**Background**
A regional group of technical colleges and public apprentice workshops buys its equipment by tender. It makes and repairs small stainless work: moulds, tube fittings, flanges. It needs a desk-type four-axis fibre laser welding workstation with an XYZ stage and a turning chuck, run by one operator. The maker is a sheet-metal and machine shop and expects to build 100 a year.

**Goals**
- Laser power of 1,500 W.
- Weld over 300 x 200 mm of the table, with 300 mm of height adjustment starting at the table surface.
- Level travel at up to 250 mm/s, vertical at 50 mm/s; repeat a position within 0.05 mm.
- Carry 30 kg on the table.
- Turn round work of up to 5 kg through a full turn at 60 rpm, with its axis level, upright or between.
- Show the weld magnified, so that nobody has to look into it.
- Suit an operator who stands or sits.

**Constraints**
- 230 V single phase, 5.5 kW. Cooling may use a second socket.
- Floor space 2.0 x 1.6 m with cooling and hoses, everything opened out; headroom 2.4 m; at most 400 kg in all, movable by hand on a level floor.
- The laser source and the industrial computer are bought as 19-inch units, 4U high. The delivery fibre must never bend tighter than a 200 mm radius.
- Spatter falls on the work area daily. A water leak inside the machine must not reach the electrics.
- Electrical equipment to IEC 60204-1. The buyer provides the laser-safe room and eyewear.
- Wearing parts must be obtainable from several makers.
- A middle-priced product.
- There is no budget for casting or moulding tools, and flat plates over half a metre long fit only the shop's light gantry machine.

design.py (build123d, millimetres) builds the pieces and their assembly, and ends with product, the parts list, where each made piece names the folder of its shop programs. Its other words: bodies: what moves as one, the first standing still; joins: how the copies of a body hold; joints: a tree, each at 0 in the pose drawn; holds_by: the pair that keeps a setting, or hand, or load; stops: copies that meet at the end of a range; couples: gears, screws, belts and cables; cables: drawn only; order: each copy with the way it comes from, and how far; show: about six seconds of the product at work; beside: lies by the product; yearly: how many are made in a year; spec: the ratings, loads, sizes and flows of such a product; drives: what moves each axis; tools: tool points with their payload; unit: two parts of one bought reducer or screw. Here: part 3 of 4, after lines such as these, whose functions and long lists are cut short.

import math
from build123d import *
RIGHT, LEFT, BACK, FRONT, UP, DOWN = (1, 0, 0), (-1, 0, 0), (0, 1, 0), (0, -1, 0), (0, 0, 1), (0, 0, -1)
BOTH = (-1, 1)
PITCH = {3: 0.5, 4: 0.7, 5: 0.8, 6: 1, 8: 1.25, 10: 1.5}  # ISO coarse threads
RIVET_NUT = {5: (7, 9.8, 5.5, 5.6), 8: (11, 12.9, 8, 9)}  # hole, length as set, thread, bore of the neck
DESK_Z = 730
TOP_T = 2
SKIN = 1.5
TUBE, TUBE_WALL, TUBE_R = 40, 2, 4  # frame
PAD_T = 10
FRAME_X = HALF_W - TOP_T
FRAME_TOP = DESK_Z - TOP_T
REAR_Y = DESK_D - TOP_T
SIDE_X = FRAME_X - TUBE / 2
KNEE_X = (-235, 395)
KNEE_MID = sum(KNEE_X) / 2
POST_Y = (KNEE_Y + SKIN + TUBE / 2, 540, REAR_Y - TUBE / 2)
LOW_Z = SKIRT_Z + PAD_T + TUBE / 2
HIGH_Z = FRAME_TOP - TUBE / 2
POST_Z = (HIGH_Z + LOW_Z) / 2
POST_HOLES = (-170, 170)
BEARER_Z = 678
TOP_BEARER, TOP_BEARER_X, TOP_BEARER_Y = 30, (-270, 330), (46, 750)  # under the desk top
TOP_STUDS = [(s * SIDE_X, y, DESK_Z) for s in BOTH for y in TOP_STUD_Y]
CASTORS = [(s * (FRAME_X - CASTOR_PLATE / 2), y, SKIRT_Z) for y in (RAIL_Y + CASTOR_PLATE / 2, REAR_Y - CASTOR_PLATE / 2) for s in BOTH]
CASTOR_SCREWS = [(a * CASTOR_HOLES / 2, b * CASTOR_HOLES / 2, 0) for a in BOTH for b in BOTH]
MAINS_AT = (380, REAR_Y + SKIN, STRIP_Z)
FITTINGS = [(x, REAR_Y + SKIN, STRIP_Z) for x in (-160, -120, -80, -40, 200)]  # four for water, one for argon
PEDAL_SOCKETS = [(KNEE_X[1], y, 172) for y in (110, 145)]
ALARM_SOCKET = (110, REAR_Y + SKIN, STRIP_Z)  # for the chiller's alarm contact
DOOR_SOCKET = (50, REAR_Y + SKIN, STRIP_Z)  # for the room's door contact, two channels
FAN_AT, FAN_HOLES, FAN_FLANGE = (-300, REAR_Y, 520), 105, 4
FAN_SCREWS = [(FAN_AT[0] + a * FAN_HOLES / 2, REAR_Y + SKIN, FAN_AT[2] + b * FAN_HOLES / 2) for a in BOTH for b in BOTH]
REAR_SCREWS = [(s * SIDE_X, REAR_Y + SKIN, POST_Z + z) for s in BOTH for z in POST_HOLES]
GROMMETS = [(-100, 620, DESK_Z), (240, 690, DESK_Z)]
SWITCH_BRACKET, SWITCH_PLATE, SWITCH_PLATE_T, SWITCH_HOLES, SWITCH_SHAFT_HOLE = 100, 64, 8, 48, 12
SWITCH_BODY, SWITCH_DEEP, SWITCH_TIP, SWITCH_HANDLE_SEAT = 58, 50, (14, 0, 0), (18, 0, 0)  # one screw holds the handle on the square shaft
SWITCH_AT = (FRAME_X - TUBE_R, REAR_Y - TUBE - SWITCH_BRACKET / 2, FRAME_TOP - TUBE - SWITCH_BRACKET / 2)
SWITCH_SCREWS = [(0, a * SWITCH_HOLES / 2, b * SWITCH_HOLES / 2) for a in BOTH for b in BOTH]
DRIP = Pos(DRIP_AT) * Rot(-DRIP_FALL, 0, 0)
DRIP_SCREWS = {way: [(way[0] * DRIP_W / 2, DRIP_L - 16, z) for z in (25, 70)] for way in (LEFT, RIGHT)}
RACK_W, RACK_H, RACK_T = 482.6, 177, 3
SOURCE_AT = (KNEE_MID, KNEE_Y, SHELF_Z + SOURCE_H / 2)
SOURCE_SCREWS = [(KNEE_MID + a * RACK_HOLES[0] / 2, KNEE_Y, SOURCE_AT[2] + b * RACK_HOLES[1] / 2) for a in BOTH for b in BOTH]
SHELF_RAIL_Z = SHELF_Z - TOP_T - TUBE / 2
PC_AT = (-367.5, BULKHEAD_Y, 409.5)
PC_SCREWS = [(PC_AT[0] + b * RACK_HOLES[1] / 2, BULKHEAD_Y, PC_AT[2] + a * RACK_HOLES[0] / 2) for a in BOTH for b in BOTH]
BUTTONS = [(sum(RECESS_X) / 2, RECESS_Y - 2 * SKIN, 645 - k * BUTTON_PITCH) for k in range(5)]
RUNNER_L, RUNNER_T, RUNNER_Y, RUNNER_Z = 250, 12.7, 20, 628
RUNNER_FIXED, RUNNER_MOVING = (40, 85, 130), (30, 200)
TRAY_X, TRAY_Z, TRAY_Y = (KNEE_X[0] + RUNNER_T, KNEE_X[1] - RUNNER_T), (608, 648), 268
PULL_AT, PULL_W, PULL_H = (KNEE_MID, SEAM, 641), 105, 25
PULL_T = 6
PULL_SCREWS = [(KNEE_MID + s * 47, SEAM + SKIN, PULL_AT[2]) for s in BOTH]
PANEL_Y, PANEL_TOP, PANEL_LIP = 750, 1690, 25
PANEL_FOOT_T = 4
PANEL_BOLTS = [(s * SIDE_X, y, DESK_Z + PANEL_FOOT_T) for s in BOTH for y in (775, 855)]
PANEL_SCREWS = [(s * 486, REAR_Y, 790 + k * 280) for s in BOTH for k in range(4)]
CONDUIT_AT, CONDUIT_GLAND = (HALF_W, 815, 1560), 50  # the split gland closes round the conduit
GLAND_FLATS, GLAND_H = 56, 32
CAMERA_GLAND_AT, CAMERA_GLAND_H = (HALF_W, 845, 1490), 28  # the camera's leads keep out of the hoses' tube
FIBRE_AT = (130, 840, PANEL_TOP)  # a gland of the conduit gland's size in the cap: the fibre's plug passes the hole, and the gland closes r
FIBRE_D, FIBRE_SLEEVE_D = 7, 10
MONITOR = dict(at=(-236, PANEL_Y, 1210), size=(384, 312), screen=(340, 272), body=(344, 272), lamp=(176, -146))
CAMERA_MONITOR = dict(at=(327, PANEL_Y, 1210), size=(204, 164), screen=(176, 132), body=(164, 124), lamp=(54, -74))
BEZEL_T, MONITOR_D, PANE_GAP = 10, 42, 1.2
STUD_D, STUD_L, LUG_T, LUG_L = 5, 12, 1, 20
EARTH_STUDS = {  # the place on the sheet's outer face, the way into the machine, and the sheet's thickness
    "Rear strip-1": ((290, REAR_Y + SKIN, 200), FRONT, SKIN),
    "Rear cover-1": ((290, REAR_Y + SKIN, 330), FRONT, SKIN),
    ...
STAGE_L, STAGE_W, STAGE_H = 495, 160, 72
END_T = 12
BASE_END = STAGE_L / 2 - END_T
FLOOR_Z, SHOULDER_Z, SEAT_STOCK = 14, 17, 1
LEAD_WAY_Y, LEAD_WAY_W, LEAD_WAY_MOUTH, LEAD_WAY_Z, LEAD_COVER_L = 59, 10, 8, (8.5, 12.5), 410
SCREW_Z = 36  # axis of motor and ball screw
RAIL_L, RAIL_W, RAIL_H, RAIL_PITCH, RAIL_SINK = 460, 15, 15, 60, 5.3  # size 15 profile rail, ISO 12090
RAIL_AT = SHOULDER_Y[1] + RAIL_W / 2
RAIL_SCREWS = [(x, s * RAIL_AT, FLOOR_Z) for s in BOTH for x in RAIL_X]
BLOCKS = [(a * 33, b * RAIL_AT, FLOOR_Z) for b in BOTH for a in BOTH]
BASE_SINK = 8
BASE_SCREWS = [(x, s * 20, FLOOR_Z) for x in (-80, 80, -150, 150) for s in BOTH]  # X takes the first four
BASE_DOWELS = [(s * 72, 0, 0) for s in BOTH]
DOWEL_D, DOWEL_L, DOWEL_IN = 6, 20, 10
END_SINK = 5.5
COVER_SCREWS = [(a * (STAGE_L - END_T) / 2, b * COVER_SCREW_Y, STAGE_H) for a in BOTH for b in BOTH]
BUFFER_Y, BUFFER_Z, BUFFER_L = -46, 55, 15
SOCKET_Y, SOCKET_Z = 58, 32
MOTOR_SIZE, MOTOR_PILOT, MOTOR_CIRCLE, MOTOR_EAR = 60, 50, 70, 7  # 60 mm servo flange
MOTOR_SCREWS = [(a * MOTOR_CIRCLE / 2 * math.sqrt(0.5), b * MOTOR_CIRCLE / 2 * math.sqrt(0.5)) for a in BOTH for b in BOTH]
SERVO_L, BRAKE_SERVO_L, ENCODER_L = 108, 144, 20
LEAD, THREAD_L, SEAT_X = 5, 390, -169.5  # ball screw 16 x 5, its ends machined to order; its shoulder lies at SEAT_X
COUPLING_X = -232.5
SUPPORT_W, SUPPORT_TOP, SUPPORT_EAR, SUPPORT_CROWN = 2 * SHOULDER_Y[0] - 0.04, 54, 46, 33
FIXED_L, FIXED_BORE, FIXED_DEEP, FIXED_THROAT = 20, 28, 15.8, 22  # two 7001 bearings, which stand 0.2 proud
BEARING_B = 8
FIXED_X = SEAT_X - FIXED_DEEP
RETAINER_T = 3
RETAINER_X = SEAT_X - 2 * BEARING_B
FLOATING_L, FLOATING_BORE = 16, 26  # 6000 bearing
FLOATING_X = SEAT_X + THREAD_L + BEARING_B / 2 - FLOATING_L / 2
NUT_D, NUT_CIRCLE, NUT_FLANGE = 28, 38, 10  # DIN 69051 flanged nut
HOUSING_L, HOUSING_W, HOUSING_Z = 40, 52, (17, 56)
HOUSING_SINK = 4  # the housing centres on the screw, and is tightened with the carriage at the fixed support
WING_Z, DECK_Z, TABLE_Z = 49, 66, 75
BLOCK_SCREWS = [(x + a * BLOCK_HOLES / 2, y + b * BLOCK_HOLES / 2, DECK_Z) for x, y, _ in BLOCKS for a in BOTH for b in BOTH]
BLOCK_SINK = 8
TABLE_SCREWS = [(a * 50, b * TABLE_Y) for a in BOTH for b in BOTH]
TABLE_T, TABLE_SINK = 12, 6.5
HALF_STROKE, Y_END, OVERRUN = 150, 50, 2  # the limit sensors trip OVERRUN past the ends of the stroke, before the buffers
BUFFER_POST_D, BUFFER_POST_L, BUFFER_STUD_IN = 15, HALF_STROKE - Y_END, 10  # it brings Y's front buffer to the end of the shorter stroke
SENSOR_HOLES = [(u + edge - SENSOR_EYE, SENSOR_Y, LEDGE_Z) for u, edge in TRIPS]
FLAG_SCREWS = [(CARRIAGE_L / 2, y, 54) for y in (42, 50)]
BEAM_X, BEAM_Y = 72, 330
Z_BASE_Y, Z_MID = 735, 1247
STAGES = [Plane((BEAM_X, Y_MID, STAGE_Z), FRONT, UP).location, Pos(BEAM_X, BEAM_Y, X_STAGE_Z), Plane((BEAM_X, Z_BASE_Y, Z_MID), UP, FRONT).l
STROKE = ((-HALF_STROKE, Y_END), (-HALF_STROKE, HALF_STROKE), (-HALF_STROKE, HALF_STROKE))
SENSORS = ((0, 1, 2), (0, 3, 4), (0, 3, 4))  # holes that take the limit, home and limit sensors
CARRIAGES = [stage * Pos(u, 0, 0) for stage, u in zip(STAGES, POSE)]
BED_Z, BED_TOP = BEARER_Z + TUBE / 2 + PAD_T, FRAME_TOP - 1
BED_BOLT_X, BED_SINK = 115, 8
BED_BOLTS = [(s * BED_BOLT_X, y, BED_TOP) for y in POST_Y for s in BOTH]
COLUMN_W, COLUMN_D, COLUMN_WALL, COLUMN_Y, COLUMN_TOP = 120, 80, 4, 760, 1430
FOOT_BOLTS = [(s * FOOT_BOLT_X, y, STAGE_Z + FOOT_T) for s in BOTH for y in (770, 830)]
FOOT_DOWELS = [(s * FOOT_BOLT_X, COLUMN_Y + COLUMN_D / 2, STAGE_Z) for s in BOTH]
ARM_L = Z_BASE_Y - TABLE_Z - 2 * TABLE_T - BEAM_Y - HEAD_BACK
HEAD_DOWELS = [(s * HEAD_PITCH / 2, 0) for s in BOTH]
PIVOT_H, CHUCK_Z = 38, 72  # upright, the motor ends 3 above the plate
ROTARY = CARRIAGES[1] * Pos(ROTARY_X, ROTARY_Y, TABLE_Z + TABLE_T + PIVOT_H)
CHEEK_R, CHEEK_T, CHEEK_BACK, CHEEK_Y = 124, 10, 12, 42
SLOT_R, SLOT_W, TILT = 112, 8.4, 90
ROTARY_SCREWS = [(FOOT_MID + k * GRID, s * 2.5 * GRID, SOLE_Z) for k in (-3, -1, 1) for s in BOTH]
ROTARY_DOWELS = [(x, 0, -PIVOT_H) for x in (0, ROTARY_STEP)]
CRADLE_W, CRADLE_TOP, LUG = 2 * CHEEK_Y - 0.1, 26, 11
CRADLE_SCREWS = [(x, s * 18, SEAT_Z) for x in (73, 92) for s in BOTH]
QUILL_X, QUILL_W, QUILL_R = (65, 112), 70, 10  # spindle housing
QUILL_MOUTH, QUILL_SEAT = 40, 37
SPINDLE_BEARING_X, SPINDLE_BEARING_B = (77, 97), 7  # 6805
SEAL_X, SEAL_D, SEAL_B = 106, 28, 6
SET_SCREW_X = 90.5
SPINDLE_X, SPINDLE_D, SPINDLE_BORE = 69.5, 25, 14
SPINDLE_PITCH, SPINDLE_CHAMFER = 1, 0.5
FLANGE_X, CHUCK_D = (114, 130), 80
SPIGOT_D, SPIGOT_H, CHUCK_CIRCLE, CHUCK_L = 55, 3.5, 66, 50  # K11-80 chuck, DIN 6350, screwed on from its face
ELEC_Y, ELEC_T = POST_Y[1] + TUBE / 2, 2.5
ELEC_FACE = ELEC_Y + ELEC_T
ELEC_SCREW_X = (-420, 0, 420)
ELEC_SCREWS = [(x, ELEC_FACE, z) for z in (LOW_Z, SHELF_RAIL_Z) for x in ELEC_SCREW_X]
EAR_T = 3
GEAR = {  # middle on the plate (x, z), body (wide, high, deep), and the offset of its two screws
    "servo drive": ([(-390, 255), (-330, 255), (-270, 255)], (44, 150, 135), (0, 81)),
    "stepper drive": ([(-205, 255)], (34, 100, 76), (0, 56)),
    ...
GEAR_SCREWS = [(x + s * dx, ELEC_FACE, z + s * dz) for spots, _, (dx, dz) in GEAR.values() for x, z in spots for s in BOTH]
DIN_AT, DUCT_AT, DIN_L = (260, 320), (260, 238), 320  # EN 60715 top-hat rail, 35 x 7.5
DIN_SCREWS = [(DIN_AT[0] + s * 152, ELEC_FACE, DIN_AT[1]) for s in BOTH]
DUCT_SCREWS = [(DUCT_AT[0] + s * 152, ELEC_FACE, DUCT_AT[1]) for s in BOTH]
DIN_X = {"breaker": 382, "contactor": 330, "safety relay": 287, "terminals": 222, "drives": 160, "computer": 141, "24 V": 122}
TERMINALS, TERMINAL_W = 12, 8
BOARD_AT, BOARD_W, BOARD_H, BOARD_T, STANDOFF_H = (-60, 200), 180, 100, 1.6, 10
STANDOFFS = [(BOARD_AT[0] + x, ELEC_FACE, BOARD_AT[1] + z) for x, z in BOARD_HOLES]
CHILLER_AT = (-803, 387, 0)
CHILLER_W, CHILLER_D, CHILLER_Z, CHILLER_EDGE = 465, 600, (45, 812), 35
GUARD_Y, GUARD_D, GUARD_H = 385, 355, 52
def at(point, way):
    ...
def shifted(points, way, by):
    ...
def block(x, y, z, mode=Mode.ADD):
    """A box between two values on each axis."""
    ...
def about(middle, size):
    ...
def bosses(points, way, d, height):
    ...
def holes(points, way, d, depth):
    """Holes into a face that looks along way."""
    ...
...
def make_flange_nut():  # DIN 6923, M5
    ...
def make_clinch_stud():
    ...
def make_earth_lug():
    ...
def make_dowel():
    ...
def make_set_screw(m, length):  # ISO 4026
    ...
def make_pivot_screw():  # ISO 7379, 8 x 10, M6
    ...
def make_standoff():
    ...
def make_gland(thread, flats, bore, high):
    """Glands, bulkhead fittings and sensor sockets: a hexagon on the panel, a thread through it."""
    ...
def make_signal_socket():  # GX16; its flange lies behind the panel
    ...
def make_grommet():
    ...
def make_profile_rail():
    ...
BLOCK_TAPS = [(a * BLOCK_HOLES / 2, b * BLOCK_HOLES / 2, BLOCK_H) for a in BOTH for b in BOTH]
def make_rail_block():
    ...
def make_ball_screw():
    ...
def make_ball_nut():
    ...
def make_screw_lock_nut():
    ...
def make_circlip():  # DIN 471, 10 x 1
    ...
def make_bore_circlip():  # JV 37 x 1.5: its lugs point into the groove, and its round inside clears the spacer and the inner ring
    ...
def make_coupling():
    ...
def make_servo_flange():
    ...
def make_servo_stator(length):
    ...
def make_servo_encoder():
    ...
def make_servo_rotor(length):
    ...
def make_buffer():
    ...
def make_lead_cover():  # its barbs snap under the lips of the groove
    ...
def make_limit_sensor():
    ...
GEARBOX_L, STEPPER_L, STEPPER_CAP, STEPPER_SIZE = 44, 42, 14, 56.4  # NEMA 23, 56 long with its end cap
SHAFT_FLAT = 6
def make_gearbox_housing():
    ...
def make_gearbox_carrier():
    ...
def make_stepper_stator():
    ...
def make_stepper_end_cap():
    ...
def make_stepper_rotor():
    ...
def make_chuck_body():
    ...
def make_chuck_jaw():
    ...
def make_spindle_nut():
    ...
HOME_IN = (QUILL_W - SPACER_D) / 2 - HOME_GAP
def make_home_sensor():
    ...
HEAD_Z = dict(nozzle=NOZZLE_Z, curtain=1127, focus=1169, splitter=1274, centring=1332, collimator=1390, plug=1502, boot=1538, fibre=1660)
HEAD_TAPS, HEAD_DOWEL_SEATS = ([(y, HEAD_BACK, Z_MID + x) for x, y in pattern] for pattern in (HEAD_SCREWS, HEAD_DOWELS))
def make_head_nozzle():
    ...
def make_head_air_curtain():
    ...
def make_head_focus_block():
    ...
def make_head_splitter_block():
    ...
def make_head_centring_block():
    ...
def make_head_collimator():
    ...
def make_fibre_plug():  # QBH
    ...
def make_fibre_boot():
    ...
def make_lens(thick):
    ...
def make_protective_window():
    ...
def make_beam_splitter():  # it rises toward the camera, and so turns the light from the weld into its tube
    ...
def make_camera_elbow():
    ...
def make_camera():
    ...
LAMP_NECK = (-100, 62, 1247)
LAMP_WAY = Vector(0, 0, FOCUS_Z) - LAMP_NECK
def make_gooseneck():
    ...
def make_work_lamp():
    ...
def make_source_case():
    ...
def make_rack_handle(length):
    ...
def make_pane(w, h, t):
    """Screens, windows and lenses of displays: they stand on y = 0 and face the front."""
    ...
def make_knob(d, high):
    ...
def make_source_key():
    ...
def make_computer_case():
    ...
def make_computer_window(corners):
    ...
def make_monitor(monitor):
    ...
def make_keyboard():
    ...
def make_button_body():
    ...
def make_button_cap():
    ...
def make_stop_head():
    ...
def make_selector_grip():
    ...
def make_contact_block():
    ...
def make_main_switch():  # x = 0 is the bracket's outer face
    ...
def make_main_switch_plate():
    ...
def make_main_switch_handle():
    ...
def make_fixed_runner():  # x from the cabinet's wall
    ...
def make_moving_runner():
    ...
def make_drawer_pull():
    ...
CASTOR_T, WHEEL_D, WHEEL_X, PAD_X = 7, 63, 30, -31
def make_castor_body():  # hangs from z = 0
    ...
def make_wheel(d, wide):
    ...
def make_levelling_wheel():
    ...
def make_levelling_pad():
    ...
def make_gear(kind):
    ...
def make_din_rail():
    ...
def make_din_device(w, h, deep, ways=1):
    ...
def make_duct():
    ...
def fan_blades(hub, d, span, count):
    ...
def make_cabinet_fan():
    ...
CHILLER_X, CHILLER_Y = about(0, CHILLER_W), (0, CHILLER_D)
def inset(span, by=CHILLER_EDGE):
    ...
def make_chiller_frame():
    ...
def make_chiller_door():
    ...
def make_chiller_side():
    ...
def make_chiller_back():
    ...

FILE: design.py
def make_chiller_lid():
    top = CHILLER_Z[1]
    with BuildPart() as lid:
        block(inset(CHILLER_X), inset(CHILLER_Y), (top - 2, top))
        bosses([(0, GUARD_Y, top)], UP, GUARD_D - 24, GUARD_H - 16)
        holes([(0, GUARD_Y, top + GUARD_H)], UP, GUARD_D - 28, GUARD_H + 2)
        screw_heads([(x, y, top) for x in inset(CHILLER_X, 50) for y in inset(CHILLER_Y, 130)], UP)
    return lid.part


def make_fan_guard():
    r, top = GUARD_D / 2, GUARD_H - 2
    with BuildPart() as guard:
        with BuildSketch(Plane.XZ):
            with Locations(*[(r, z) for z in range(12, top, 12)], *[(radius, top) for radius in range(60, 175, 16)]):
                Rectangle(2.4, 2.4)
        revolve(axis=Axis.Z)
        bosses([(0, 0, top)], UP, 90, 6)
        with BuildSketch(Plane.XZ) as spoke:
            Polygon((40, top), (r, top), (r, 0), (r + 4, 0), (r + 4, top + 4), (40, top + 4), align=None)
        bar = extrude(spoke.sketch, amount=2, both=True, mode=Mode.PRIVATE)
        with PolarLocations(0, 8):
            add(bar)
        with PolarLocations(r + 16, 4, start_angle=45):
            Box(30, 12, 5, align=(Align.CENTER, Align.CENTER, Align.MIN))
    return guard.part


def make_chiller_fan():
    with BuildPart() as fan:
        fan_blades(90, GUARD_D - 50, (-24, GUARD_H - 2), 5)
    return fan.part


def make_chiller_works():  # compressor, pump, tank and condenser
    z = CHILLER_Z[0] + CHILLER_EDGE
    with BuildPart() as works:
        block(inset(CHILLER_X, 40), inset(CHILLER_Y, 40), (z, z + 4))
        bosses([(-90, 400, z)], UP, 150, 300)
        bosses([(60, 330, z + 58)], BACK, 110, 190)
        block((-150, 150), (60, 240), (z, z + 260))
        block((150, 188), (260, 550), (z, z + 620))
    return works.part


def make_chiller_castor():
    with BuildPart() as castor:
        bosses([(0, -12, 20)], BACK, 40, 24)
        block(about(0, 30), about(0, 32), (18, CHILLER_Z[0]))
    return castor.part


def make_chiller_controller():
    with BuildPart() as controller:
        slab(Plane.XZ, about(0, 150), about(0, 86), (-3, 0), 1)
        for k in range(7):  # keys
            slab(Plane.XZ, about((k - 3) * 19, 14), about(-32, 10), (-4, -3), 2)
    return controller.part


def make_chiller_latch():
    with BuildPart() as latch:
        slab(Plane.XZ, about(0, 28), about(0, 96), (-7, 0), 11)
        slab(Plane.XZ, about(0, 18), (-22, 42), (-10, -7), 5)  # lever
        bosses([(0, -7, -34)], FRONT, 16, 3)  # lock
        block(about(0, 2), (-10, -7), about(-34, 9), Mode.SUBTRACT)
    return latch.part


def make_gauge():
    with BuildPart() as gauge:
        turned([(0, 0), (26, 0), (26, 7), (24, 9), (21, 9), (21, 6), (0, 6)])
        block((-3, 17), about(0, 2), (6, 7))
    return gauge.part


# ---- Places
def places(points, way, by=0, frame=Pos()):
    """Where fasteners stand on a face that looks along way; by lifts them onto what they hold, or sinks them."""
    return [frame * at(p, way) for p in shifted(points, way, by)]


def each(frames, spots):
    return [frame * spot for frame in frames for spot in spots]


def on_plate(x, z):
    return Plane((x, ELEC_FACE, z), LEFT, BACK).location


SIDES = list(zip(BOTH, (LEFT, RIGHT)))
AXLE = Pos(0, 0, SCREW_Z)
MOTORS = each(STAGES, [Pos(-STAGE_L / 2, 0, SCREW_Z)])
TABLES = each(CARRIAGES, [Pos(0, 0, TABLE_Z)])
ARM_AT = TABLES[2] * Pos(0, 0, TABLE_T)
HEAD_PLATE_AT = ARM_AT * Pos(0, 0, ARM_L)
HEAD = Pos(BEAM_X, BEAM_Y, 0)
SPINDLE = ROTARY * Pos(0, 0, CHUCK_Z)
GEARBOX = SPINDLE * Pos(QUILL_X[0], 0, 0)
CHILLER = Pos(CHILLER_AT)
CHILLER_TOP = CHILLER * Pos(0, GUARD_Y, CHILLER_Z[1])
SOURCE_FACE, PC_FACE = Pos(SOURCE_AT) * Pos(0, -RACK_T, 0), Pos(PC_AT) * Pos(0, -RACK_T, 0)
RUNNERS = [Pos(KNEE_X[0], RUNNER_Y, RUNNER_Z), Pos(KNEE_X[1], RUNNER_Y, RUNNER_Z) * Rot(0, 180, 0)]
BASE_SCREW_COUNT = (8, 4, 8)
BUFFERS = [stage * at((x, BUFFER_Y, BUFFER_Z), way) for stage, (_, end) in zip(STAGES, STROKE) for x, way in ((-BASE_END, RIGHT), (BASE_END - HALF_STROKE + end, LEFT))]
BUFFER_POST = STAGES[0] * at((BASE_END, BUFFER_Y, BUFFER_Z), LEFT)
SWITCH = Pos(SWITCH_AT)
FIXED_BEARINGS = each(STAGES, [at((RETAINER_X + k * BEARING_B, 0, SCREW_Z), RIGHT) for k in (0, 1)])
FLOATING_BEARINGS = each(STAGES, [at((SEAT_X + THREAD_L, 0, SCREW_Z), RIGHT)])
SENSOR_PLACES = [stage * Pos(SENSOR_HOLES[k]) for stage, taken in zip(STAGES, SENSORS) for k in taken]
SPINDLE_BEARINGS = [SPINDLE * at((x, 0, 0), RIGHT) for x in SPINDLE_BEARING_X]
CHEEK_FACES = [(way[1] * (CHEEK_Y + CHEEK_T), way) for way in (FRONT, BACK)]
WASHER_T = 1.6
FRAME_NUTS = [  # tube, the way its face looks, and the nuts in that face
    *[(f"Post-{3 * k + i + 1}", way, [(s * FRAME_X, y, POST_Z + z) for z in POST_HOLES]) for k, (s, way) in enumerate(SIDES) for i, y in enumerate(POST_Y)],
    *[(f"Post-{3 * k + 3}", BACK, [(s * SIDE_X, REAR_Y, POST_Z + z) for z in POST_HOLES]) for k, s in enumerate(BOTH)],
    *[(f"Plate rail-{k + 1}", BACK, [(x, ELEC_Y, z) for x in ELEC_SCREW_X]) for k, z in enumerate((LOW_Z, SHELF_RAIL_Z))],
]
NUT_SEATS = [(tube_name, way, point) for tube_name, way, points in FRAME_NUTS for point in points]
STUDS = [Plane(point, DOWN if way != DOWN else LEFT, way).location for point, way, _ in EARTH_STUDS.values()]
LUGS = [stud * Pos(0, 0, t) for stud, (_, _, t) in zip(STUDS, EARTH_STUDS.values())]

if __name__ == "__main__":
    cap = {size: make_cap_screw(*size) for size in [(3, 6), (3, 10), (4, 8), (4, 16), (4, 20), (5, 16), (5, 20), (5, 40), (6, 16), (6, 20), (6, 55), (8, 16), (8, 20), (8, 25), (10, 30)]}
    button = {size: make_button_screw(*size) for size in [(3, 6), (3, 12), (4, 6), (4, 8), (4, 12), (4, 16), (5, 12), (6, 20)]}
    fixed_inner, fixed_outer = make_bearing(12, FIXED_BORE, BEARING_B)
    floating_inner, floating_outer = make_bearing(10, FLOATING_BORE, BEARING_B)
    spindle_inner, spindle_outer = make_bearing(SPINDLE_D, QUILL_SEAT, SPINDLE_BEARING_B)
    flange, encoder, button_body, button_cap, dowel = make_servo_flange(), make_servo_encoder(), make_button_body(), make_button_cap(), make_dowel()

    def copies(piece, spots):
        return [spot * piece for spot in spots]

    assembly = Compound(children=[
        *copies(make_bottom_rail(), [Pos(s * SIDE_X, 0, LOW_Z) for s in BOTH]),  # Bottom rail
        *copies(make_top_rail(), [Pos(s * SIDE_X, 0, HIGH_Z) for s in BOTH]),  # Top rail
        *copies(make_post(), [Pos(s * SIDE_X, y, POST_Z) * Rot(0, 90 - 90 * s, 0) for s in BOTH for y in POST_Y]),  # Post
        *copies(make_cross_rail(), [Pos(0, POST_Y[0], LOW_Z), Pos(0, POST_Y[2], LOW_Z), *[Pos(0, y, BEARER_Z) for y in POST_Y], Pos(0, TOP_T + TUBE / 2, HIGH_Z)]),  # Cross rail
        *copies(make_plate_rail(), [Pos(0, POST_Y[1], z) for z in (LOW_Z, SHELF_RAIL_Z)]),  # Plate rail
        *copies(make_top_bearer(), [Pos(x, 0, FRAME_TOP - TOP_BEARER / 2) for x in TOP_BEARER_X]),  # Top bearer

        *copies(make_castor_plate(), map(Pos, CASTORS)),  # Castor plate
        *copies(make_frame_pad(), [Pos(BEAM_X, y, BED_Z - PAD_T) for y in POST_Y]),  # Frame pad
        *copies(make_rivet_nut(5), [at(point, way) for _, way, point in NUT_SEATS]),  # Frame nut
        *copies(make_rivet_nut(8), places(PANEL_BOLTS, UP, -PANEL_FOOT_T - TOP_T)),  # Panel bolt nut
        Pos() * make_front_face(),  # Front face-1
        Pos() * make_knee_liner(),  # Knee liner-1
        Pos() * make_bulkhead(),  # Bulkhead-1
        Pos() * make_computer_tray(),  # Computer tray-1
        Pos() * make_source_shelf(),  # Source shelf-1
        Pos() * make_button_pan(),  # Button pan-1
        Pos() * make_button_plate(),  # Button plate-1
        Pos() * make_floor(),  # Floor-1
        Pos() * make_water_duct(),  # Water duct-1
        DRIP * make_drip_tray(),  # Drip tray-1
        *copies(make_clinch_nut(4), [p for way, points in DRIP_SCREWS.items() for p in places(shifted(points, way, -SKIN), -Vector(way), 0, DRIP)]),  # Drip tray nut
        *copies(button[4, 8], [p for way, points in DRIP_SCREWS.items() for p in places(points, way, SKIN, DRIP)]),  # Drip tray screw
        Pos() * make_rear_strip(),  # Rear strip-1
        Pos() * make_rear_cover(),  # Rear cover-1
        Pos(-FRAME_X - SKIN, 0, 0) * make_side_panel(),  # Side panel-1
        Pos(FRAME_X, 0, 0) * make_right_side_panel(),  # Right side panel-1
        Pos() * make_desk_top(),  # Desk top-1
        *copies(make_clinch_nut(5), places(SOURCE_SCREWS, BACK, SKIN) + places(PC_SCREWS, BACK, TOP_T)),  # Rack nut
        *copies(button[5, 12], places(SOURCE_SCREWS + PC_SCREWS, FRONT, RACK_T)),  # Rack screw
        *copies(make_clinch_stud(), places(TOP_STUDS, DOWN)),  # Desk top stud
        *copies(make_flange_nut(), places(TOP_STUDS, DOWN, TOP_T + TUBE_WALL)),  # Desk top nut
        *copies(button[5, 12], [p for _, way in SIDES for p in places(SIDE_SCREWS, way, FRAME_X + SKIN)]),  # Side screw
        *copies(button[5, 12], places(REAR_SCREWS, BACK)),  # Rear screw
        *copies(make_castor_body(), map(Pos, CASTORS)),  # Castor body
        *copies(make_wheel(WHEEL_D, 30), [Pos(x + WHEEL_X, y, WHEEL_D / 2) for x, y, _ in CASTORS]),  # Castor wheel
        *copies(make_levelling_wheel(), [Pos(x + PAD_X, y, z - 52) for x, y, z in CASTORS]),  # Castor adjuster
        *copies(make_levelling_pad(), [Pos(x + PAD_X, y, z - 92) for x, y, z in CASTORS]),  # Castor pad
        *copies(cap[8, 16], each([Pos(c) for c in CASTORS], places(CASTOR_SCREWS, DOWN, CASTOR_T))),  # Castor screw
        *copies(make_grommet(), map(Pos, GROMMETS)),  # Desk grommet
        at(MAINS_AT, BACK) * make_gland(25, 30, 15, 28),  # Mains gland-1
        *copies(make_nut(25, 32, 6), places([MAINS_AT], FRONT, SKIN) + places([CAMERA_GLAND_AT], LEFT, SKIN)),  # Mains gland nut
        *copies(make_gland(16, 20, 12, 26), places(FITTINGS, BACK)),  # Bulkhead fitting
        *copies(make_nut(16, 22, 5), places(FITTINGS, FRONT, SKIN)),  # Panel nut
        *copies(make_signal_socket(), places(PEDAL_SOCKETS, LEFT, -SKIN) + places([ALARM_SOCKET], BACK, -SKIN)),  # Signal socket
        at(DOOR_SOCKET, BACK) * Pos(0, 0, -SKIN) * make_signal_socket(),  # Door socket-1
        *copies(make_nut(16, 18, 2), places(PEDAL_SOCKETS, LEFT) + places([ALARM_SOCKET, DOOR_SOCKET], BACK)),  # Signal socket nut
        at(FAN_AT, FRONT) * make_cabinet_fan(),  # Cabinet fan-1
        *copies(button[4, 12], places(FAN_SCREWS, BACK)),  # Fan screw
        *copies(make_lock_nut(4), places(FAN_SCREWS, FRONT, SKIN + FAN_FLANGE)),  # Fan nut
        *copies(make_clinch_stud(), STUDS),  # Earth stud
        *copies(make_earth_lug(), LUGS),  # Earth lug
        *copies(make_lock_nut(5), each(LUGS, [Pos(0, 0, LUG_T)])),  # Earth nut

        Pos() * make_drawer_tray(),  # Drawer tray-1
        Pos() * make_drawer_front(),  # Drawer front-1
        Pos(PULL_AT) * make_drawer_pull(),  # Drawer pull-1
        *copies(button[3, 12], places(PULL_SCREWS, FRONT, SKIN + PULL_T)),  # Pull screw
        *copies(make_lock_nut(3), places(PULL_SCREWS, BACK)),  # Pull nut
        *copies(make_fixed_runner(), RUNNERS),  # Fixed runner
        *copies(make_moving_runner(), RUNNERS),  # Moving runner
        *copies(button[4, 6], each(RUNNERS, places([(0, y, 0) for y in RUNNER_FIXED], LEFT, SKIN))),  # Runner screw
        *copies(button[4, 6], each(RUNNERS, places([(RUNNER_T, y, 0) for y in RUNNER_MOVING], RIGHT, SKIN))),  # Tray screw
        Pos(KNEE_MID, 110, TRAY_Z[0] + SKIN) * make_keyboard(),  # Keyboard-1

        at(BUTTONS[0], FRONT) * button_body,  # Stop button body-1
        at(BUTTONS[0], FRONT) * make_stop_head(),  # Stop button head-1
        *copies(button_body, places(BUTTONS[1:3], FRONT)),  # Selector body
        *copies(make_selector_grip(), [p * Rot(0, 0, 45) for p in places(BUTTONS[1:3], FRONT)]),  # Selector grip
        at(BUTTONS[3], FRONT) * button_body,  # Start button body-1
        at(BUTTONS[3], FRONT) * button_cap,  # Start button cap-1
        at(BUTTONS[4], FRONT) * button_body,  # Reset button body-1
        at(BUTTONS[4], FRONT) * button_cap,  # Reset button cap-1
        *copies(make_contact_block(), places(BUTTONS, BACK, 2 * SKIN)),  # Contact block
        SWITCH * make_switch_bracket(),  # Switch bracket-1
        SWITCH * make_main_switch(),  # Main switch-1
        SWITCH * make_main_switch_plate(),  # Main switch plate-1
        SWITCH * Pos(SWITCH_PLATE_T, 0, 0) * make_main_switch_handle(),  # Main switch handle-1
        *copies(button[4, 16], places(SWITCH_SCREWS, RIGHT, SWITCH_PLATE_T, SWITCH)),  # Main switch screw
        SWITCH * at(SWITCH_HANDLE_SEAT, RIGHT) * button[3, 12],  # Handle screw-1

        Pos(SOURCE_AT) * make_source_case(),  # Laser source-1
        *copies(make_rack_handle(140), [SOURCE_FACE * Pos(s * 216, 0, 0) for s in BOTH]),  # Source handle
        SOURCE_FACE * Pos(-6, 0, 5) * make_pane(104, 72, 2),  # Source display-1
        SOURCE_FACE * Pos(118, 0, 5) * make_pane(22, 90, 8),  # Source switch-1
        SOURCE_FACE * at((174, 0, 2), FRONT) * make_knob(30, 26),  # Source stop knob-1
        SOURCE_FACE * at((174, 0, 38), FRONT) * make_knob(22, 12),  # Source start knob-1
        SOURCE_FACE * Pos(174, 0, -42) * make_source_key(),  # Source key-1
        Pos(PC_AT) * make_computer_case(),  # Computer-1
        *copies(make_rack_handle(160), [PC_FACE * Pos(0, 0, s * 216) * Rot(0, 90, 0) for s in BOTH]),  # Computer handle
        PC_FACE * Pos(0, -4, 0) * make_computer_window([(-50, 111), (41, 154), (41, 169), (-50, 169)]),  # Computer upper window-1
        PC_FACE * Pos(0, -4, 0) * make_computer_window([(-50, -5), (41, -5), (41, 96), (-50, 52)]),  # Computer lower window-1

        Pos() * make_electrical_plate(),  # Electrical plate-1
        *copies(button[5, 12], places(ELEC_SCREWS, BACK)),  # Plate screw
        *copies(make_gear("servo drive"), [on_plate(*p) for p in GEAR["servo drive"][0]]),  # Servo drive
        on_plate(*GEAR["stepper drive"][0][0]) * make_gear("stepper drive"),  # Stepper drive-1
        on_plate(*GEAR["supply"][0][0]) * make_gear("supply"),  # Power supply-1
        on_plate(*GEAR["filter"][0][0]) * make_gear("filter"),  # Mains filter-1
        on_plate(*GEAR["valve"][0][0]) * make_gear("valve"),  # Gas valve-1
        on_plate(*GEAR["earth bar"][0][0]) * make_gear("earth bar"),  # Earth bar-1
        *copies(cap[4, 8], places(GEAR_SCREWS, BACK, EAR_T)),  # Switchgear screw
        on_plate(*DIN_AT) * make_din_rail(),  # DIN rail-1
        on_plate(*DUCT_AT) * make_duct(),  # Wiring duct-1
        *copies(button[4, 6], places(DIN_SCREWS, BACK, 1) + places(DUCT_SCREWS, BACK, 2)),  # Duct screw
        on_plate(DIN_X["breaker"], DIN_AT[1]) * make_din_device(36, 82, 72, 2),  # Circuit breaker-1
        on_plate(DIN_X["contactor"], DIN_AT[1]) * make_din_device(45, 78, 86),  # Contactor-1
        on_plate(DIN_X["safety relay"], DIN_AT[1]) * make_din_device(22.5, 99, 114),  # Safety relay-1
        on_plate(DIN_X["terminals"], DIN_AT[1]) * make_din_device(TERMINALS * TERMINAL_W, 48, 46, TERMINALS),  # Terminal row-1
        on_plate(DIN_X["drives"], DIN_AT[1]) * make_din_device(18, 82, 72),  # Drive breaker-1
        on_plate(DIN_X["computer"], DIN_AT[1]) * make_din_device(18, 82, 72),  # Control breaker-1
        on_plate(DIN_X["24 V"], DIN_AT[1]) * make_din_device(18, 82, 72),  # Low-voltage breaker-1
        *copies(make_standoff(), places(STANDOFFS, BACK)),  # Standoff
        on_plate(*BOARD_AT) * Pos(0, 0, STANDOFF_H) * make_interface_board(),  # Interface board-1
        *copies(button[3, 6], places(STANDOFFS, BACK, STANDOFF_H + BOARD_T)),  # Board screw

        Pos(BEAM_X, 0, 0) * make_base_plate(),  # Base plate-1
        *copies(cap[8, 20], places(BED_BOLTS, UP, -BED_SINK, Pos(BEAM_X, 0, 0))),  # Base plate screw
        Pos(BEAM_X, 0, 0) * make_column_foot(),  # Column foot-1
        Pos(BEAM_X, COLUMN_Y + COLUMN_D / 2, 0) * make_column_tube(),  # Column tube-1
        Pos(BEAM_X, 0, Z_MID) * make_column_pad(),  # Column pad-1
        *copies(cap[10, 30], places(FOOT_BOLTS, UP, 0, Pos(BEAM_X, 0, 0))),  # Column screw
        *copies(dowel, places(FOOT_DOWELS, UP, -DOWEL_IN, Pos(BEAM_X, 0, 0))),  # Column dowel
        Pos() * make_back_panel(),  # Back panel-1
        Pos(0, 0, PANEL_TOP) * make_panel_cap(),  # Panel cap-1
        *copies(make_panel_foot(), [Pos(s * SIDE_X, 0, DESK_Z) for s in BOTH]),  # Panel foot
        *copies(cap[8, 20], places(PANEL_BOLTS, UP)),  # Panel bolt
        *copies(make_clinch_nut(4), places(PANEL_SCREWS, FRONT, SKIN)),  # Cover nut
        Pos() * make_panel_cover(),  # Panel cover-1
        *copies(button[4, 8], places(PANEL_SCREWS, BACK, SKIN)),  # Panel cover screw
        at(CONDUIT_AT, RIGHT) * make_gland(CONDUIT_GLAND, GLAND_FLATS, 21, GLAND_H),  # Conduit gland-1
        at(CAMERA_GLAND_AT, RIGHT) * make_gland(25, 30, 7, CAMERA_GLAND_H),  # Camera gland-1
        at(FIBRE_AT, UP) * make_gland(CONDUIT_GLAND, GLAND_FLATS, FIBRE_SLEEVE_D, GLAND_H),  # Fibre gland-1
        *copies(make_nut(CONDUIT_GLAND, 60, 7), places([CONDUIT_AT], LEFT, SKIN) + places([FIBRE_AT], DOWN, SKIN)),  # Conduit gland nut
        Pos(MONITOR["at"]) * make_monitor(MONITOR),  # Main monitor-1
        Pos(MONITOR["at"]) * Pos(0, 3 - BEZEL_T, 0) * make_pane(*MONITOR["screen"], 1.5),  # Main screen-1
        Pos(CAMERA_MONITOR["at"]) * make_monitor(CAMERA_MONITOR),  # Camera monitor-1
        Pos(CAMERA_MONITOR["at"]) * Pos(0, 3 - BEZEL_T, 0) * make_pane(*CAMERA_MONITOR["screen"], 1.5),  # Camera screen-1
        *copies(button[4, 8], places(monitor_screws(MONITOR) + monitor_screws(CAMERA_MONITOR), BACK)),  # Monitor screw

        *copies(make_stage_base(), STAGES),  # Stage base
        *copies(dowel, each(STAGES, places(BASE_DOWELS, UP, -DOWEL_IN))),  # Stage dowel
        *copies(cap[6, 16], [p for stage, count in zip(STAGES, BASE_SCREW_COUNT) for p in places(BASE_SCREWS[:count], UP, -BASE_SINK, stage)]),  # Stage screw
        *copies(make_profile_rail(), each(STAGES, [Pos(0, s * RAIL_AT, FLOOR_Z) for s in BOTH])),  # Profile rail
        *copies(cap[4, 16], each(STAGES, places(RAIL_SCREWS, UP, RAIL_H - RAIL_SINK))),  # Rail screw
        *copies(make_rail_block(), each(CARRIAGES, [Pos(p) for p in BLOCKS])),  # Rail block
        *copies(make_ball_screw(), each(STAGES, [Pos(SEAT_X, 0, SCREW_Z)])),  # Ball screw
        *copies(make_ball_nut(), each(CARRIAGES, [AXLE])),  # Ball nut
        *copies(make_nut_housing(), CARRIAGES),  # Nut housing
        *copies(cap[5, 20], each(CARRIAGES, places(NUT_TAPS, RIGHT, NUT_FLANGE))),  # Flange screw
        *copies(make_fixed_block(), each(STAGES, [Pos(FIXED_X, 0, 0)])),  # Fixed support
        *copies(fixed_inner, FIXED_BEARINGS),  # Fixed bearing inner ring
        *copies(fixed_outer, FIXED_BEARINGS),  # Fixed bearing outer ring
        *copies(make_bearing_retainer(), each(STAGES, [Pos(RETAINER_X, 0, SCREW_Z)])),  # Bearing retainer
        *copies(cap[3, 10], each(STAGES, places(RETAINER_TAPS, LEFT, RETAINER_T - RETAINER_X))),  # Retainer screw
        *copies(make_screw_lock_nut(), each(STAGES, [at((RETAINER_X, 0, SCREW_Z), LEFT)])),  # Bearing lock nut
        *copies(make_floating_block(), each(STAGES, [Pos(FLOATING_X, 0, 0)])),  # Floating support
        *copies(floating_inner, FLOATING_BEARINGS),  # Floating bearing inner ring
        *copies(floating_outer, FLOATING_BEARINGS),  # Floating bearing outer ring
        *copies(make_circlip(), each(FLOATING_BEARINGS, [Pos(0, 0, BEARING_B)])),  # Circlip
        *copies(cap[5, 40], each(STAGES, places(SUPPORT_TAPS, UP, SUPPORT_EAR - FLOOR_Z))),  # Support screw
        *copies(make_carriage(), CARRIAGES),  # Carriage
        *copies(cap[4, 20], each(CARRIAGES, places(BLOCK_SCREWS, UP, -BLOCK_SINK))),  # Block screw
        *copies(cap[5, 16], each(CARRIAGES, places(HOUSING_HOLES, UP, -HOUSING_SINK))),  # Housing screw
        *copies(make_sensor_flag(), CARRIAGES),  # Sensor flag
        *copies(cap[3, 6], each(CARRIAGES, places(FLAG_SCREWS, RIGHT, SKIN))),  # Flag screw
        *copies(make_limit_sensor(), SENSOR_PLACES),  # Limit sensor
        *copies(cap[3, 10], each(SENSOR_PLACES, [Pos(0, 0, 4)])),  # Sensor screw
        *copies(make_lead_cover(), each(STAGES, [Pos(0, LEAD_WAY_Y, FLOOR_Z)])),  # Lead cover
        *copies(dowel, each(STAGES, places(BASE_END_DOWELS, LEFT, -DOWEL_IN))),  # Motor plate dowel
        *copies(make_motor_plate(), each(STAGES, [Pos(-STAGE_L / 2, 0, 0)])),  # Motor plate
        *copies(make_end_plate(), each(STAGES, [Pos(STAGE_L / 2, 0, 0) * Rot(0, 0, 180)])),  # End plate
        *copies(cap[5, 16], each(STAGES, [p for way, taps in BASE_END_TAPS.items() for p in places(taps, way, END_T - END_SINK)])),  # End screw
        *copies(make_buffer(), BUFFERS),  # Rubber buffer
        BUFFER_POST * make_buffer_post(),  # Buffer post-1
        BUFFER_POST * Pos(0, 0, BUFFER_STUD_IN) * make_set_screw(4, 16),  # Buffer stud-1
        *copies(make_gland(12, 15, 8, 30), each(STAGES, [at((-STAGE_L / 2, SOCKET_Y, SOCKET_Z), LEFT)])),  # Sensor socket
        *copies(make_coupling(), each(STAGES, [Pos(COUPLING_X, 0, SCREW_Z)])),  # Coupling
        *copies(flange, MOTORS[:2]),  # Servo flange
        *copies(make_servo_stator(SERVO_L), MOTORS[:2]),  # Servo stator
        *copies(make_servo_rotor(SERVO_L), MOTORS[:2]),  # Servo rotor
        *copies(encoder, each(MOTORS[:2], [Pos(-SERVO_L, 0, 0)])),  # Servo encoder
        MOTORS[2] * flange,  # Brake servo flange-1
        MOTORS[2] * make_servo_stator(BRAKE_SERVO_L),  # Brake servo stator-1
        MOTORS[2] * make_servo_rotor(BRAKE_SERVO_L),  # Brake servo rotor-1
        MOTORS[2] * Pos(-BRAKE_SERVO_L, 0, 0) * encoder,  # Brake servo encoder-1
        *copies(cap[5, 16], each(MOTORS, places([(0, y, z) for y, z in MOTOR_SCREWS], LEFT, MOTOR_EAR))),  # Motor screw
        *copies(make_stage_cover(), STAGES),  # Stage cover
        *copies(button[4, 8], each(STAGES, places(COVER_SCREWS, UP))),  # Stage cover screw
        TABLES[0] * make_saddle(),  # Saddle-1
        TABLES[1] * make_fixture_plate(),  # Fixture plate-1
        TABLES[2] * make_z_saddle(),  # Z saddle-1
        *copies(cap[6, 16], each(TABLES, places(on_table(TABLE_SCREWS), UP, -TABLE_SINK))),  # Table screw
        *copies(dowel, each(CARRIAGES, places(CARRIAGE_DOWELS, UP, -DOWEL_IN))),  # Table dowel

        ARM_AT * make_arm(),  # Arm-1
        HEAD_PLATE_AT * make_head_plate(),  # Head plate-1
        *copies(cap[6, 16], [p for way, taps in ARM_TAPS.items() for p in places(taps, way, TABLE_T - TABLE_SINK, ARM_AT)]),  # Arm screw
        *copies(dowel, [p for way, points in ARM_DOWEL_HOLES.items() for p in places(points, way, -DOWEL_IN, ARM_AT)]),  # Arm dowel
        *copies(dowel, places(on_table(HEAD_DOWELS), UP, -DOWEL_IN, HEAD_PLATE_AT)),  # Head dowel
        *copies(cap[5, 20], places(HEAD_TAPS, BACK, TABLE_T, HEAD)),  # Head screw
        HEAD * make_head_nozzle(),  # Head nozzle-1
        HEAD * make_head_air_curtain(),  # Head air curtain-1
        HEAD * make_head_focus_block(),  # Head focus body-1
        HEAD * make_head_splitter_block(),  # Head splitter body-1
        HEAD * make_head_centring_block(),  # Head centring body-1
        HEAD * make_head_collimator(),  # Head collimator-1
        *copies(make_lens(6), [HEAD * Pos(0, 0, HEAD_Z["collimator"] + 4), HEAD * Pos(0, 0, HEAD_Z["focus"] + 36)]),  # Head lens
        HEAD * Pos(0, 0, HEAD_Z["splitter"] + 25) * make_beam_splitter(),  # Head beam splitter-1
        HEAD * Pos(0, 0, HEAD_Z["focus"] + 13) * make_protective_window(),  # Head protective window-1
        HEAD * make_fibre_plug(),  # Head fibre plug-1
        HEAD * make_fibre_boot(),  # Head fibre boot-1
        HEAD * make_camera_elbow(),  # Head camera tube-1
        HEAD * make_camera(),  # Head camera-1
        HEAD * make_gooseneck(),  # Head gooseneck-1
        HEAD * at(LAMP_NECK, LAMP_WAY) * make_work_lamp(),  # Head lamp-1

        ROTARY * make_rotary_foot(),  # Rotary foot-1
        *copies(cap[6, 20], places(ROTARY_SCREWS, UP, 0, ROTARY)),  # Rotary foot screw
        *copies(dowel, places(ROTARY_DOWELS, DOWN, -DOWEL_IN, ROTARY)),  # Rotary dowel
        *copies(make_cheek(), [ROTARY * Pos(0, y, 0) for y in (-CHEEK_Y, CHEEK_Y + CHEEK_T)]),  # Cheek
        *copies(button[6, 20], [p for way, taps in ROTARY_FOOT_TAPS.items() for p in places(taps, way, CHEEK_T, ROTARY)]),  # Cheek screw
        ROTARY * make_cradle(),  # Cradle-1
        *copies(make_pivot_screw(), [ROTARY * at((0, way[1] * CRADLE_W / 2, 0), way) for way in (FRONT, BACK)]),  # Pivot screw
        *copies(make_ring(8.4, 16, WASHER_T), [ROTARY * at((SLOT_R, y, 0), way) for y, way in CHEEK_FACES]),  # Clamp washer
        *copies(cap[8, 25], [p for y, way in CHEEK_FACES for p in places([(SLOT_R, y, 0)], way, WASHER_T, ROTARY)]),  # Clamp screw
        ROTARY * make_spindle_housing(),  # Spindle housing-1
        *copies(cap[6, 20], places(CRADLE_SCREWS, DOWN, -TABLE_SINK, ROTARY)),  # Cradle screw
        *copies(spindle_inner, SPINDLE_BEARINGS),  # Spindle bearing inner ring
        *copies(spindle_outer, SPINDLE_BEARINGS),  # Spindle bearing outer ring
        SPINDLE * at((SEAL_X, 0, 0), RIGHT) * make_ring(SEAL_D, QUILL_SEAT, SEAL_B),  # Lip seal-1
        *copies(make_bore_circlip(), [SPINDLE * at((x, 0, 0), RIGHT) for x in BORE_CLIP_X]),  # Bore circlip
        SPINDLE * make_spindle(),  # Spindle-1
        SPINDLE * make_spindle_spacer(),  # Spindle spacer-1
        SPINDLE * at((SPINDLE_BEARING_X[0], 0, 0), LEFT) * make_spindle_nut(),  # Spindle nut-1
        SPINDLE * Pos(SET_SCREW_X, 0, SHAFT_FLAT + 6) * make_set_screw(5, 6),  # Set screw-1
        ROTARY * Pos(HOME_AT) * make_home_sensor(),  # Home sensor-1
        SPINDLE * Pos(FLANGE_X[1], 0, 0) * make_chuck_body(),  # Chuck body-1
        *copies(make_chuck_jaw(), [SPINDLE * Pos(FLANGE_X[1] + CHUCK_L, 0, 0) * Rot(a, 0, 0) for a in (0, 120, 240)]),  # Chuck jaw
        *copies(cap[6, 55], places(FLANGE_TAPS, RIGHT, CHUCK_L - TABLE_SINK, SPINDLE)),  # Chuck screw
        GEARBOX * make_gearbox_housing(),  # Gearbox housing-1
        GEARBOX * make_gearbox_carrier(),  # Gearbox output-1
        GEARBOX * Pos(-GEARBOX_L, 0, 0) * make_stepper_stator(),  # Stepper stator-1
        GEARBOX * Pos(-GEARBOX_L, 0, 0) * make_stepper_rotor(),  # Stepper rotor-1
        GEARBOX * Pos(-GEARBOX_L - STEPPER_L, 0, 0) * make_stepper_end_cap(),  # Stepper end cap-1
        *copies(cap[5, 16], places(GEARBOX_TAPS, LEFT, MOTOR_EAR, ROTARY)),  # Gearbox screw

        CHILLER * make_chiller_frame(),  # Chiller frame-1
        CHILLER * make_chiller_door(),  # Chiller door-1
        *copies(make_chiller_side(), [CHILLER * Pos(s * (CHILLER_W / 2 - 1), (1 - s) * CHILLER_D / 2, 0) * Rot(0, 0, 90 - 90 * s) for s in BOTH]),  # Chiller side
        CHILLER * make_chiller_back(),  # Chiller back-1

        CHILLER * make_chiller_lid(),  # Chiller lid-1
        CHILLER_TOP * make_fan_guard(),  # Chiller fan guard-1
        CHILLER_TOP * make_chiller_fan(),  # Chiller fan-1
        CHILLER * make_chiller_works(),  # Chiller works-1
        *copies(make_chiller_castor(), [CHILLER * Pos(s * 190, y, 0) for s in BOTH for y in inset(CHILLER_Y, 30)]),  # Chiller castor
        CHILLER * Pos(-39, -6, 664) * make_chiller_controller(),  # Chiller controller-1
        CHILLER * Pos(-39, -9, 675) * make_pane(108, 42, 1),  # Chiller display-1
        *copies(make_gauge(), places([(108, -2, 705), (108, -2, 623)], FRONT, 0, CHILLER)),  # Chiller gauge
        CHILLER * Pos(-156, -2, 433) * make_chiller_latch(),  # Chiller latch-1
    ])


# ---- Pieces
# Pivot, set, flag, sensor, runner and tray screws and the buffer stud go in with medium thread lock.
WHITE, BLUE, BLACK, ANODISED, BRIGHT = "#d9d8d0 paint", "#24508f paint", "#17181a paint", "#17181a anodised", "aluminium"
TUBE_STEEL, SHEET_STEEL, ALUMINIUM = "mild steel S235", "steel DC01", "aluminium 6061-T6"


def made(material, finish, *names):
    return {name: {"folder": name.lower().replace(" ", "_"), "material": material, "finish": finish} for name in names}


def standard(code, *names, **more):
    return {name: {"bought": code, **more} for name in names}


def unit(sold_as, parts):
    """A bought unit: for each of its parts the material, finish, grams and threads."""
    return {name: {"bought": sold_as, "material": material, "finish": finish, "grams": grams, **({"threads": threads} if threads else {})}
            for name, (material, finish, grams, *threads) in parts.items()}


def female(points, way, d, depth, pitch=None):
    return [{"male": False, "d": d, "pitch": pitch or PITCH[d], "from": p, "to": q} for p, q in zip(points, shifted(points, way, -depth))]


def male(start, end, d, pitch=None):
    return {"male": True, "d": d, "pitch": pitch or PITCH[d], "from": start, "to": end}


def panel_thread(d, pitch=1.5, length=10):
    return male((0, 0, 0), (0, 0, -length), d, pitch)


def nut_thread(d, high, pitch=1.5):
    return female([(0, 0, high)], UP, d, high, pitch)[0]


def rivet_nut(m, grams):
    _, length, thread, _ = RIVET_NUT[m]
    return {"bought": f"blind rivet nut M{m}, reduced head, sheet 0.5-3, steel", "material": "zinc steel", "finish": "zinc steel", "grams": grams, "set": True,
            "threads": female([(0, 0, -length)], DOWN, m, thread)}


def bearing(sold_as, name, grams):
    return unit(sold_as, {f"{name} inner ring": ("bearing steel", "ground steel", grams * 0.3), f"{name} outer ring": ("bearing steel", "ground steel", grams * 0.7)})


def servo(sold_as, name, grams):
    return unit(sold_as, {f"{name} flange": ("aluminium", BLACK, 110), f"{name} stator": ("steel", "#c4c6c8 paint", grams - 550),
                          f"{name} rotor": ("steel", "bright steel", 350), f"{name} encoder": ("PA6", "black plastic", 90)})


def control(sold_as, body, top, colour):
    return unit(sold_as, {body: ("PA6", "black plastic", 14, panel_thread(22, length=14)), top: ("PA6", colour, 8)})


def monitor(sold_as, name, sizes, colour, grams):
    taps = [(a - sizes["at"][0], 0, b - sizes["at"][2]) for a, _, b in monitor_screws(sizes)]
    return unit(sold_as, {f"{name} monitor": ("steel", BLACK, grams * 0.8, *female(taps, BACK, 4, 8)), f"{name} screen": ("glass", colour, grams * 0.2)})


PIECES = {
    **made(TUBE_STEEL, WHITE, "Bottom rail", "Top rail", "Post", "Cross rail", "Plate rail", "Top bearer", "Castor plate", "Frame pad", "Panel foot", "Column tube", "Column foot", "Column pad"),
    **made(SHEET_STEEL, WHITE, "Front face", "Knee liner", "Bulkhead", "Computer tray", "Source shelf", "Button pan", "Floor", "Rear strip", "Rear cover", "Side panel",
           "Right side panel", "Desk top", "Back panel", "Panel cap", "Panel cover", "Switch bracket", "Water duct", "Drip tray"),
    **made(SHEET_STEEL, BLUE, "Button plate", "Drawer tray", "Drawer front"),
    **made(SHEET_STEEL, BLACK, "Stage cover"),
    **made(SHEET_STEEL, "zinc steel", "Sensor flag", "Bearing retainer"),
    **made("galvanised steel DX51D", "zinc steel", "Electrical plate"),
    **made("aluminium 6063-T6", ANODISED, "Stage base"),
    **made(ALUMINIUM, ANODISED, "Base plate", "Motor plate", "End plate", "Fixed support", "Floating support", "Nut housing", "Carriage", "Saddle", "Fixture plate", "Z saddle",
           "Arm", "Rotary foot", "Cheek", "Cradle", "Buffer post"),
    **made(ALUMINIUM, BRIGHT, "Head plate", "Spindle housing"),
    **made("steel C45", "nickel", "Spindle"),
    **made("steel C45", "blackened steel", "Spindle spacer"),
    **made("FR4", "green plastic", "Interface board"),
    **standard("ISO4762 M3x6", "Flag screw"),
    **standard("ISO4762 M3x10", "Retainer screw", "Sensor screw"),
    **standard("ISO4762 M4x8", "Switchgear screw"),
    **standard("ISO4762 M4x16", "Rail screw"),
    **standard("ISO4762 M4x20", "Block screw"),
    **standard("ISO4762 M5x16", "Housing screw", "Motor screw", "Gearbox screw", "End screw", finish="zinc steel"),
    **standard("ISO4762 M5x20", "Flange screw", "Head screw"),
    **standard("ISO4762 M5x40", "Support screw"),
    **standard("ISO4762 M6x16", "Table screw", "Arm screw", "Stage screw"),
    **standard("ISO4762 M6x20", "Rotary foot screw", "Cradle screw", finish="zinc steel"),
    **standard("ISO4762 M6x55", "Chuck screw", finish="zinc steel"),
    **standard("ISO4762 M8x16", "Castor screw"),
    **standard("ISO4762 M8x20", "Base plate screw", "Panel bolt"),
    **standard("ISO4762 M8x25", "Clamp screw", finish="zinc steel"),
    **standard("ISO4762 M10x30", "Column screw"),
    **standard("ISO7380 M3x6", "Board screw"),
    **standard("ISO7380 M3x12", "Pull screw", "Handle screw"),
    **standard("ISO7380 M4x6", "Runner screw", "Tray screw", "Duct screw"),
    **standard("ISO7380 M4x8", "Panel cover screw", "Monitor screw", "Stage cover screw", "Drip tray screw", finish="blackened steel"),
    **standard("ISO7380 M4x12", "Fan screw"),
    **standard("ISO7380 M4x16", "Main switch screw"),
    **standard("ISO7380 M5x12", "Rack screw", "Side screw", "Rear screw", "Plate screw"),
    **standard("ISO7380 M6x20", "Cheek screw", finish="blackened steel"),
    **standard("ISO4026 M4x16", "Buffer stud"),
    **standard("ISO4026 M5x6", "Set screw"),
    **standard("ISO10511 M3", "Pull nut"),
    **standard("ISO10511 M4", "Fan nut"),
    **standard("ISO7040 M5", "Earth nut"),
    **standard("STUD M5x12", "Earth stud", "Desk top stud"),
    **standard("ISO7089 M8", "Clamp washer"),
    **standard("ISO2338 6x20", "Stage dowel", "Motor plate dowel", "Table dowel", "Column dowel", "Arm dowel", "Head dowel", "Rotary dowel"),
    **standard("CLINCH M5", "Rack nut"),
    **standard("CLINCH M4", "Cover nut", "Drip tray nut"),
    "Frame nut": rivet_nut(5, 1.6),
    "Panel bolt nut": rivet_nut(8, 5),
    **unit("serrated flange nut M5, class 8, zinc plated, DIN 6923", {"Desk top nut": ("steel", "zinc steel", 2.1, nut_thread(STUD_D, 5, PITCH[STUD_D]))}),
    **unit("ring lug M5 for 4 mm2, uninsulated", {"Earth lug": ("copper", "tin", 2)}),
    **unit("shoulder screw ISO 7379 8 x 10, M6", {"Pivot screw": ("steel", "blackened steel", 11, panel_thread(6, 1, 11))}),
    **unit("hexagon standoff M3 x 10, male and female", {"Standoff": ("brass", "brass", 2, panel_thread(3, 0.5, 5), *female([(0, 0, STANDOFF_H)], UP, 3, 7))}),
    **unit("shaft circlip DIN 471 10 x 1", {"Circlip": ("spring steel", "blackened steel", 0.4)}),
    **unit("bore circlip with inverted lugs JV 37 x 1.5, groove 39 x 1.6", {"Bore circlip": ("spring steel", "blackened steel", 3.7)}),
    **unit("profile rail and carriage 15, standard, 460 long, two blocks, 11.4 kN",
           {"Profile rail": ("bearing steel", "ground steel", 667), "Rail block": ("bearing steel", "ground steel", 180, *female(BLOCK_TAPS, UP, 4, 5))}),
    **unit("ball screw and nut 16 x 5, thread 390 long, 13.5 kN",
           {"Ball screw": ("bearing steel", "bright steel", 610, male((0, 0, 0), (THREAD_L, 0, 0), 16, LEAD), male((-30, 0, 0), (-16, 0, 0), 12, 1)),
            "Ball nut": ("bearing steel", "grey steel", 220, *female([(0, 0, 0)], LEFT, 16, HOUSING_L + NUT_FLANGE, LEAD))}),
    **bearing("angular contact ball bearing 7001, 12 x 28 x 8", "Fixed bearing", 22),
    **bearing("BEARING 6000", "Floating bearing", 19),
    **bearing("BEARING 6805", "Spindle bearing", 22),
    **unit("bearing lock nut M12 x 1, self-locking", {"Bearing lock nut": ("steel", "blackened steel", 14, nut_thread(12, 12, 1))}),
    **unit("lock nut M25 x 1 with four face holes, self-locking", {"Spindle nut": ("steel", "blackened steel", 24, nut_thread(SPINDLE_D, 7, SPINDLE_PITCH))}),
    **unit("shaft seal 28 x 37 x 6", {"Lip seal": ("rubber NBR", "black rubber", 8)}),
    **unit("clamp-hub disc coupling 30 x 32, bores 14 and 10, 4 N m", {"Coupling": ("aluminium", BRIGHT, 48)}),
    **unit("rubber buffer 15 x 15, M4 stud", {"Rubber buffer": ("rubber", "black rubber", 6, panel_thread(4, 0.7, 5.5))}),
    **unit("inductive limit and home switch, flat 8 mm, 24 V NPN", {"Limit sensor": ("PBT", "orange plastic", 6)}),
    **unit("snap-in cover strip for an 8 mm slot, cut to 410", {"Lead cover": ("PVC", "black plastic", 7)}),
    **unit("inductive home switch M8 x 1, range 1.5, 24 V NPN", {"Home sensor": ("stainless steel", "stainless steel", 12, panel_thread(8, 1, HOME_IN))}),
    **unit("panel socket M12 x 1, 5 pins, keyed, with its plug", {"Sensor socket": ("brass", "black plastic", 22, panel_thread(12, 1))}),
    **servo("AC servo motor 60 mm, 400 W, 1.27 N m, 3000 rpm, with 17-bit encoder", "Servo", 1300),
    **servo("AC servo motor 60 mm, 400 W, 1.27 N m, 3000 rpm, with 17-bit encoder and 24 V brake 1.3 N m", "Brake servo", 1750),
    **unit("stepper motor NEMA 23, 56 x 56, 1.2 N m, 24 V 2.8 A, with planetary gearbox 10:1",
           {"Gearbox housing": ("steel", BRIGHT, 380), "Gearbox output": ("steel", "bright steel", 220), "Stepper stator": ("steel", "#b8babd paint", 425),
            "Stepper rotor": ("steel", "bright steel", 220), "Stepper end cap": ("aluminium", BLACK, 55)}),
    **unit("three-jaw scroll chuck K11-80, front mounting", {"Chuck body": ("steel", "#e4e6e8 paint", 1550), "Chuck jaw": ("steel", "bright steel", 80)}),
    **unit("fibre laser welding head 1.5 kW, QBH, focal length 150, with coaxial camera and work lamp 24 V 3 W",
           {"Head nozzle": ("stainless steel", "stainless steel", 120), "Head air curtain": ("aluminium", "#8d8f90 paint", 110),
            "Head focus body": ("aluminium", "#a37a62 paint", 700, *female([p for p in HEAD_TAPS if p[2] < Z_MID], BACK, 5, 10)),
            "Head splitter body": ("aluminium", "#4a4028 paint", 450, *female([p for p in HEAD_TAPS if p[2] > Z_MID], BACK, 5, 10)),
            "Head centring body": ("aluminium", "#5c5048 paint", 380), "Head collimator": ("aluminium", "#d9a888 paint", 420), "Head lens": ("glass", "clear", 8),
            "Head beam splitter": ("glass", "clear", 6), "Head protective window": ("glass", "clear", 3), "Head fibre plug": ("stainless steel", "stainless steel", 260),
            "Head fibre boot": ("rubber", "#38466e plastic", 40), "Head camera tube": ("aluminium", BLACK, 330), "Head camera": ("aluminium", "#8c9080 paint", 220),
            "Head gooseneck": ("steel", "chrome", 50), "Head lamp": ("aluminium", BRIGHT, 150)}),
    **unit("fibre laser source 1500 W, 230 V 4500 W, water cooled, 19-inch 4U, case 440 x 175 x 400",
           {"Laser source": ("steel", "#c4a070 paint", 39500), "Source handle": ("aluminium", "#b8a080 paint", 90), "Source display": ("glass", "#4c4428 plastic", 120),
            "Source switch": ("PA6", "black plastic", 120), "Source stop knob": ("PA6", "red plastic", 30), "Source start knob": ("PA6", "#5a4a38 plastic", 20), "Source key": ("steel", "grey steel", 40)}),
    **unit("industrial computer 19-inch 4U, case 430 x 175 x 448, 230 V 250 W, with four-axis motion card",
           {"Computer": ("steel", "#86866a paint", 12000), "Computer handle": ("steel", "chrome", 120), "Computer upper window": ("PC", "#2a1c14 plastic", 6), "Computer lower window": ("PC", "#2a1c14 plastic", 10)}),
    **monitor("panel monitor 17 inch, 24 V 25 W", "Main", MONITOR, "#f4f8ff plastic", 4000),
    **monitor("panel monitor 8 inch with crosshair, 24 V 8 W", "Camera", CAMERA_MONITOR, "#1c3a58 plastic", 900),
    **unit("USB keyboard with touch pad", {"Keyboard": ("ABS", "black plastic", 600)}),
    **control("emergency stop button 22 mm, 40 mm head, twist release", "Stop button body", "Stop button head", "red plastic"),
    **control("panel selector switch 22 mm, 2 positions", "Selector body", "Selector grip", "black plastic"),
    **control("industrial push button 22 mm, green, lit 24 V", "Start button body", "Start button cap", "#28d878 plastic"),
    **control("industrial push button 22 mm, white", "Reset button body", "Reset button cap", "white plastic"),
    **unit("contact block for 22 mm operators, two contacts, 10 A, with fixing ring", {"Contact block": ("PA6", "grey plastic", 32, *female([(0, 0, 0)], DOWN, 22, 13, 1.5))}),
    **unit("main switch 2-pole 40 A, 230 V, for rear mounting, four M4 on 48 x 48", {"Main switch": ("PA6", "grey plastic", 190, *female(shifted(SWITCH_SCREWS, LEFT, TOP_T), RIGHT, 4, 8), *female([SWITCH_TIP], RIGHT, 3, 10))}),
    **unit("padlockable handle, red on yellow, plate 64 x 64", {"Main switch plate": ("PA6", "yellow plastic", 30), "Main switch handle": ("PA6", "red plastic", 30)}),
    **unit("ball-bearing keyboard drawer slide 35 x 250 x 12.7, tapped M4, 180 travel, 25 kg, with hold-in and hold-out detents of 8 N",
           {"Fixed runner": ("steel", "zinc steel", 150, *female([(0, y, 0) for y in RUNNER_FIXED], LEFT, 4, 4)),
            "Moving runner": ("steel", "zinc steel", 100, *female([(RUNNER_T, y, 0) for y in RUNNER_MOVING], RIGHT, 4, 6))}),
    **unit("recessed drawer pull 105 x 25", {"Drawer pull": ("zinc", "chrome", 45)}),
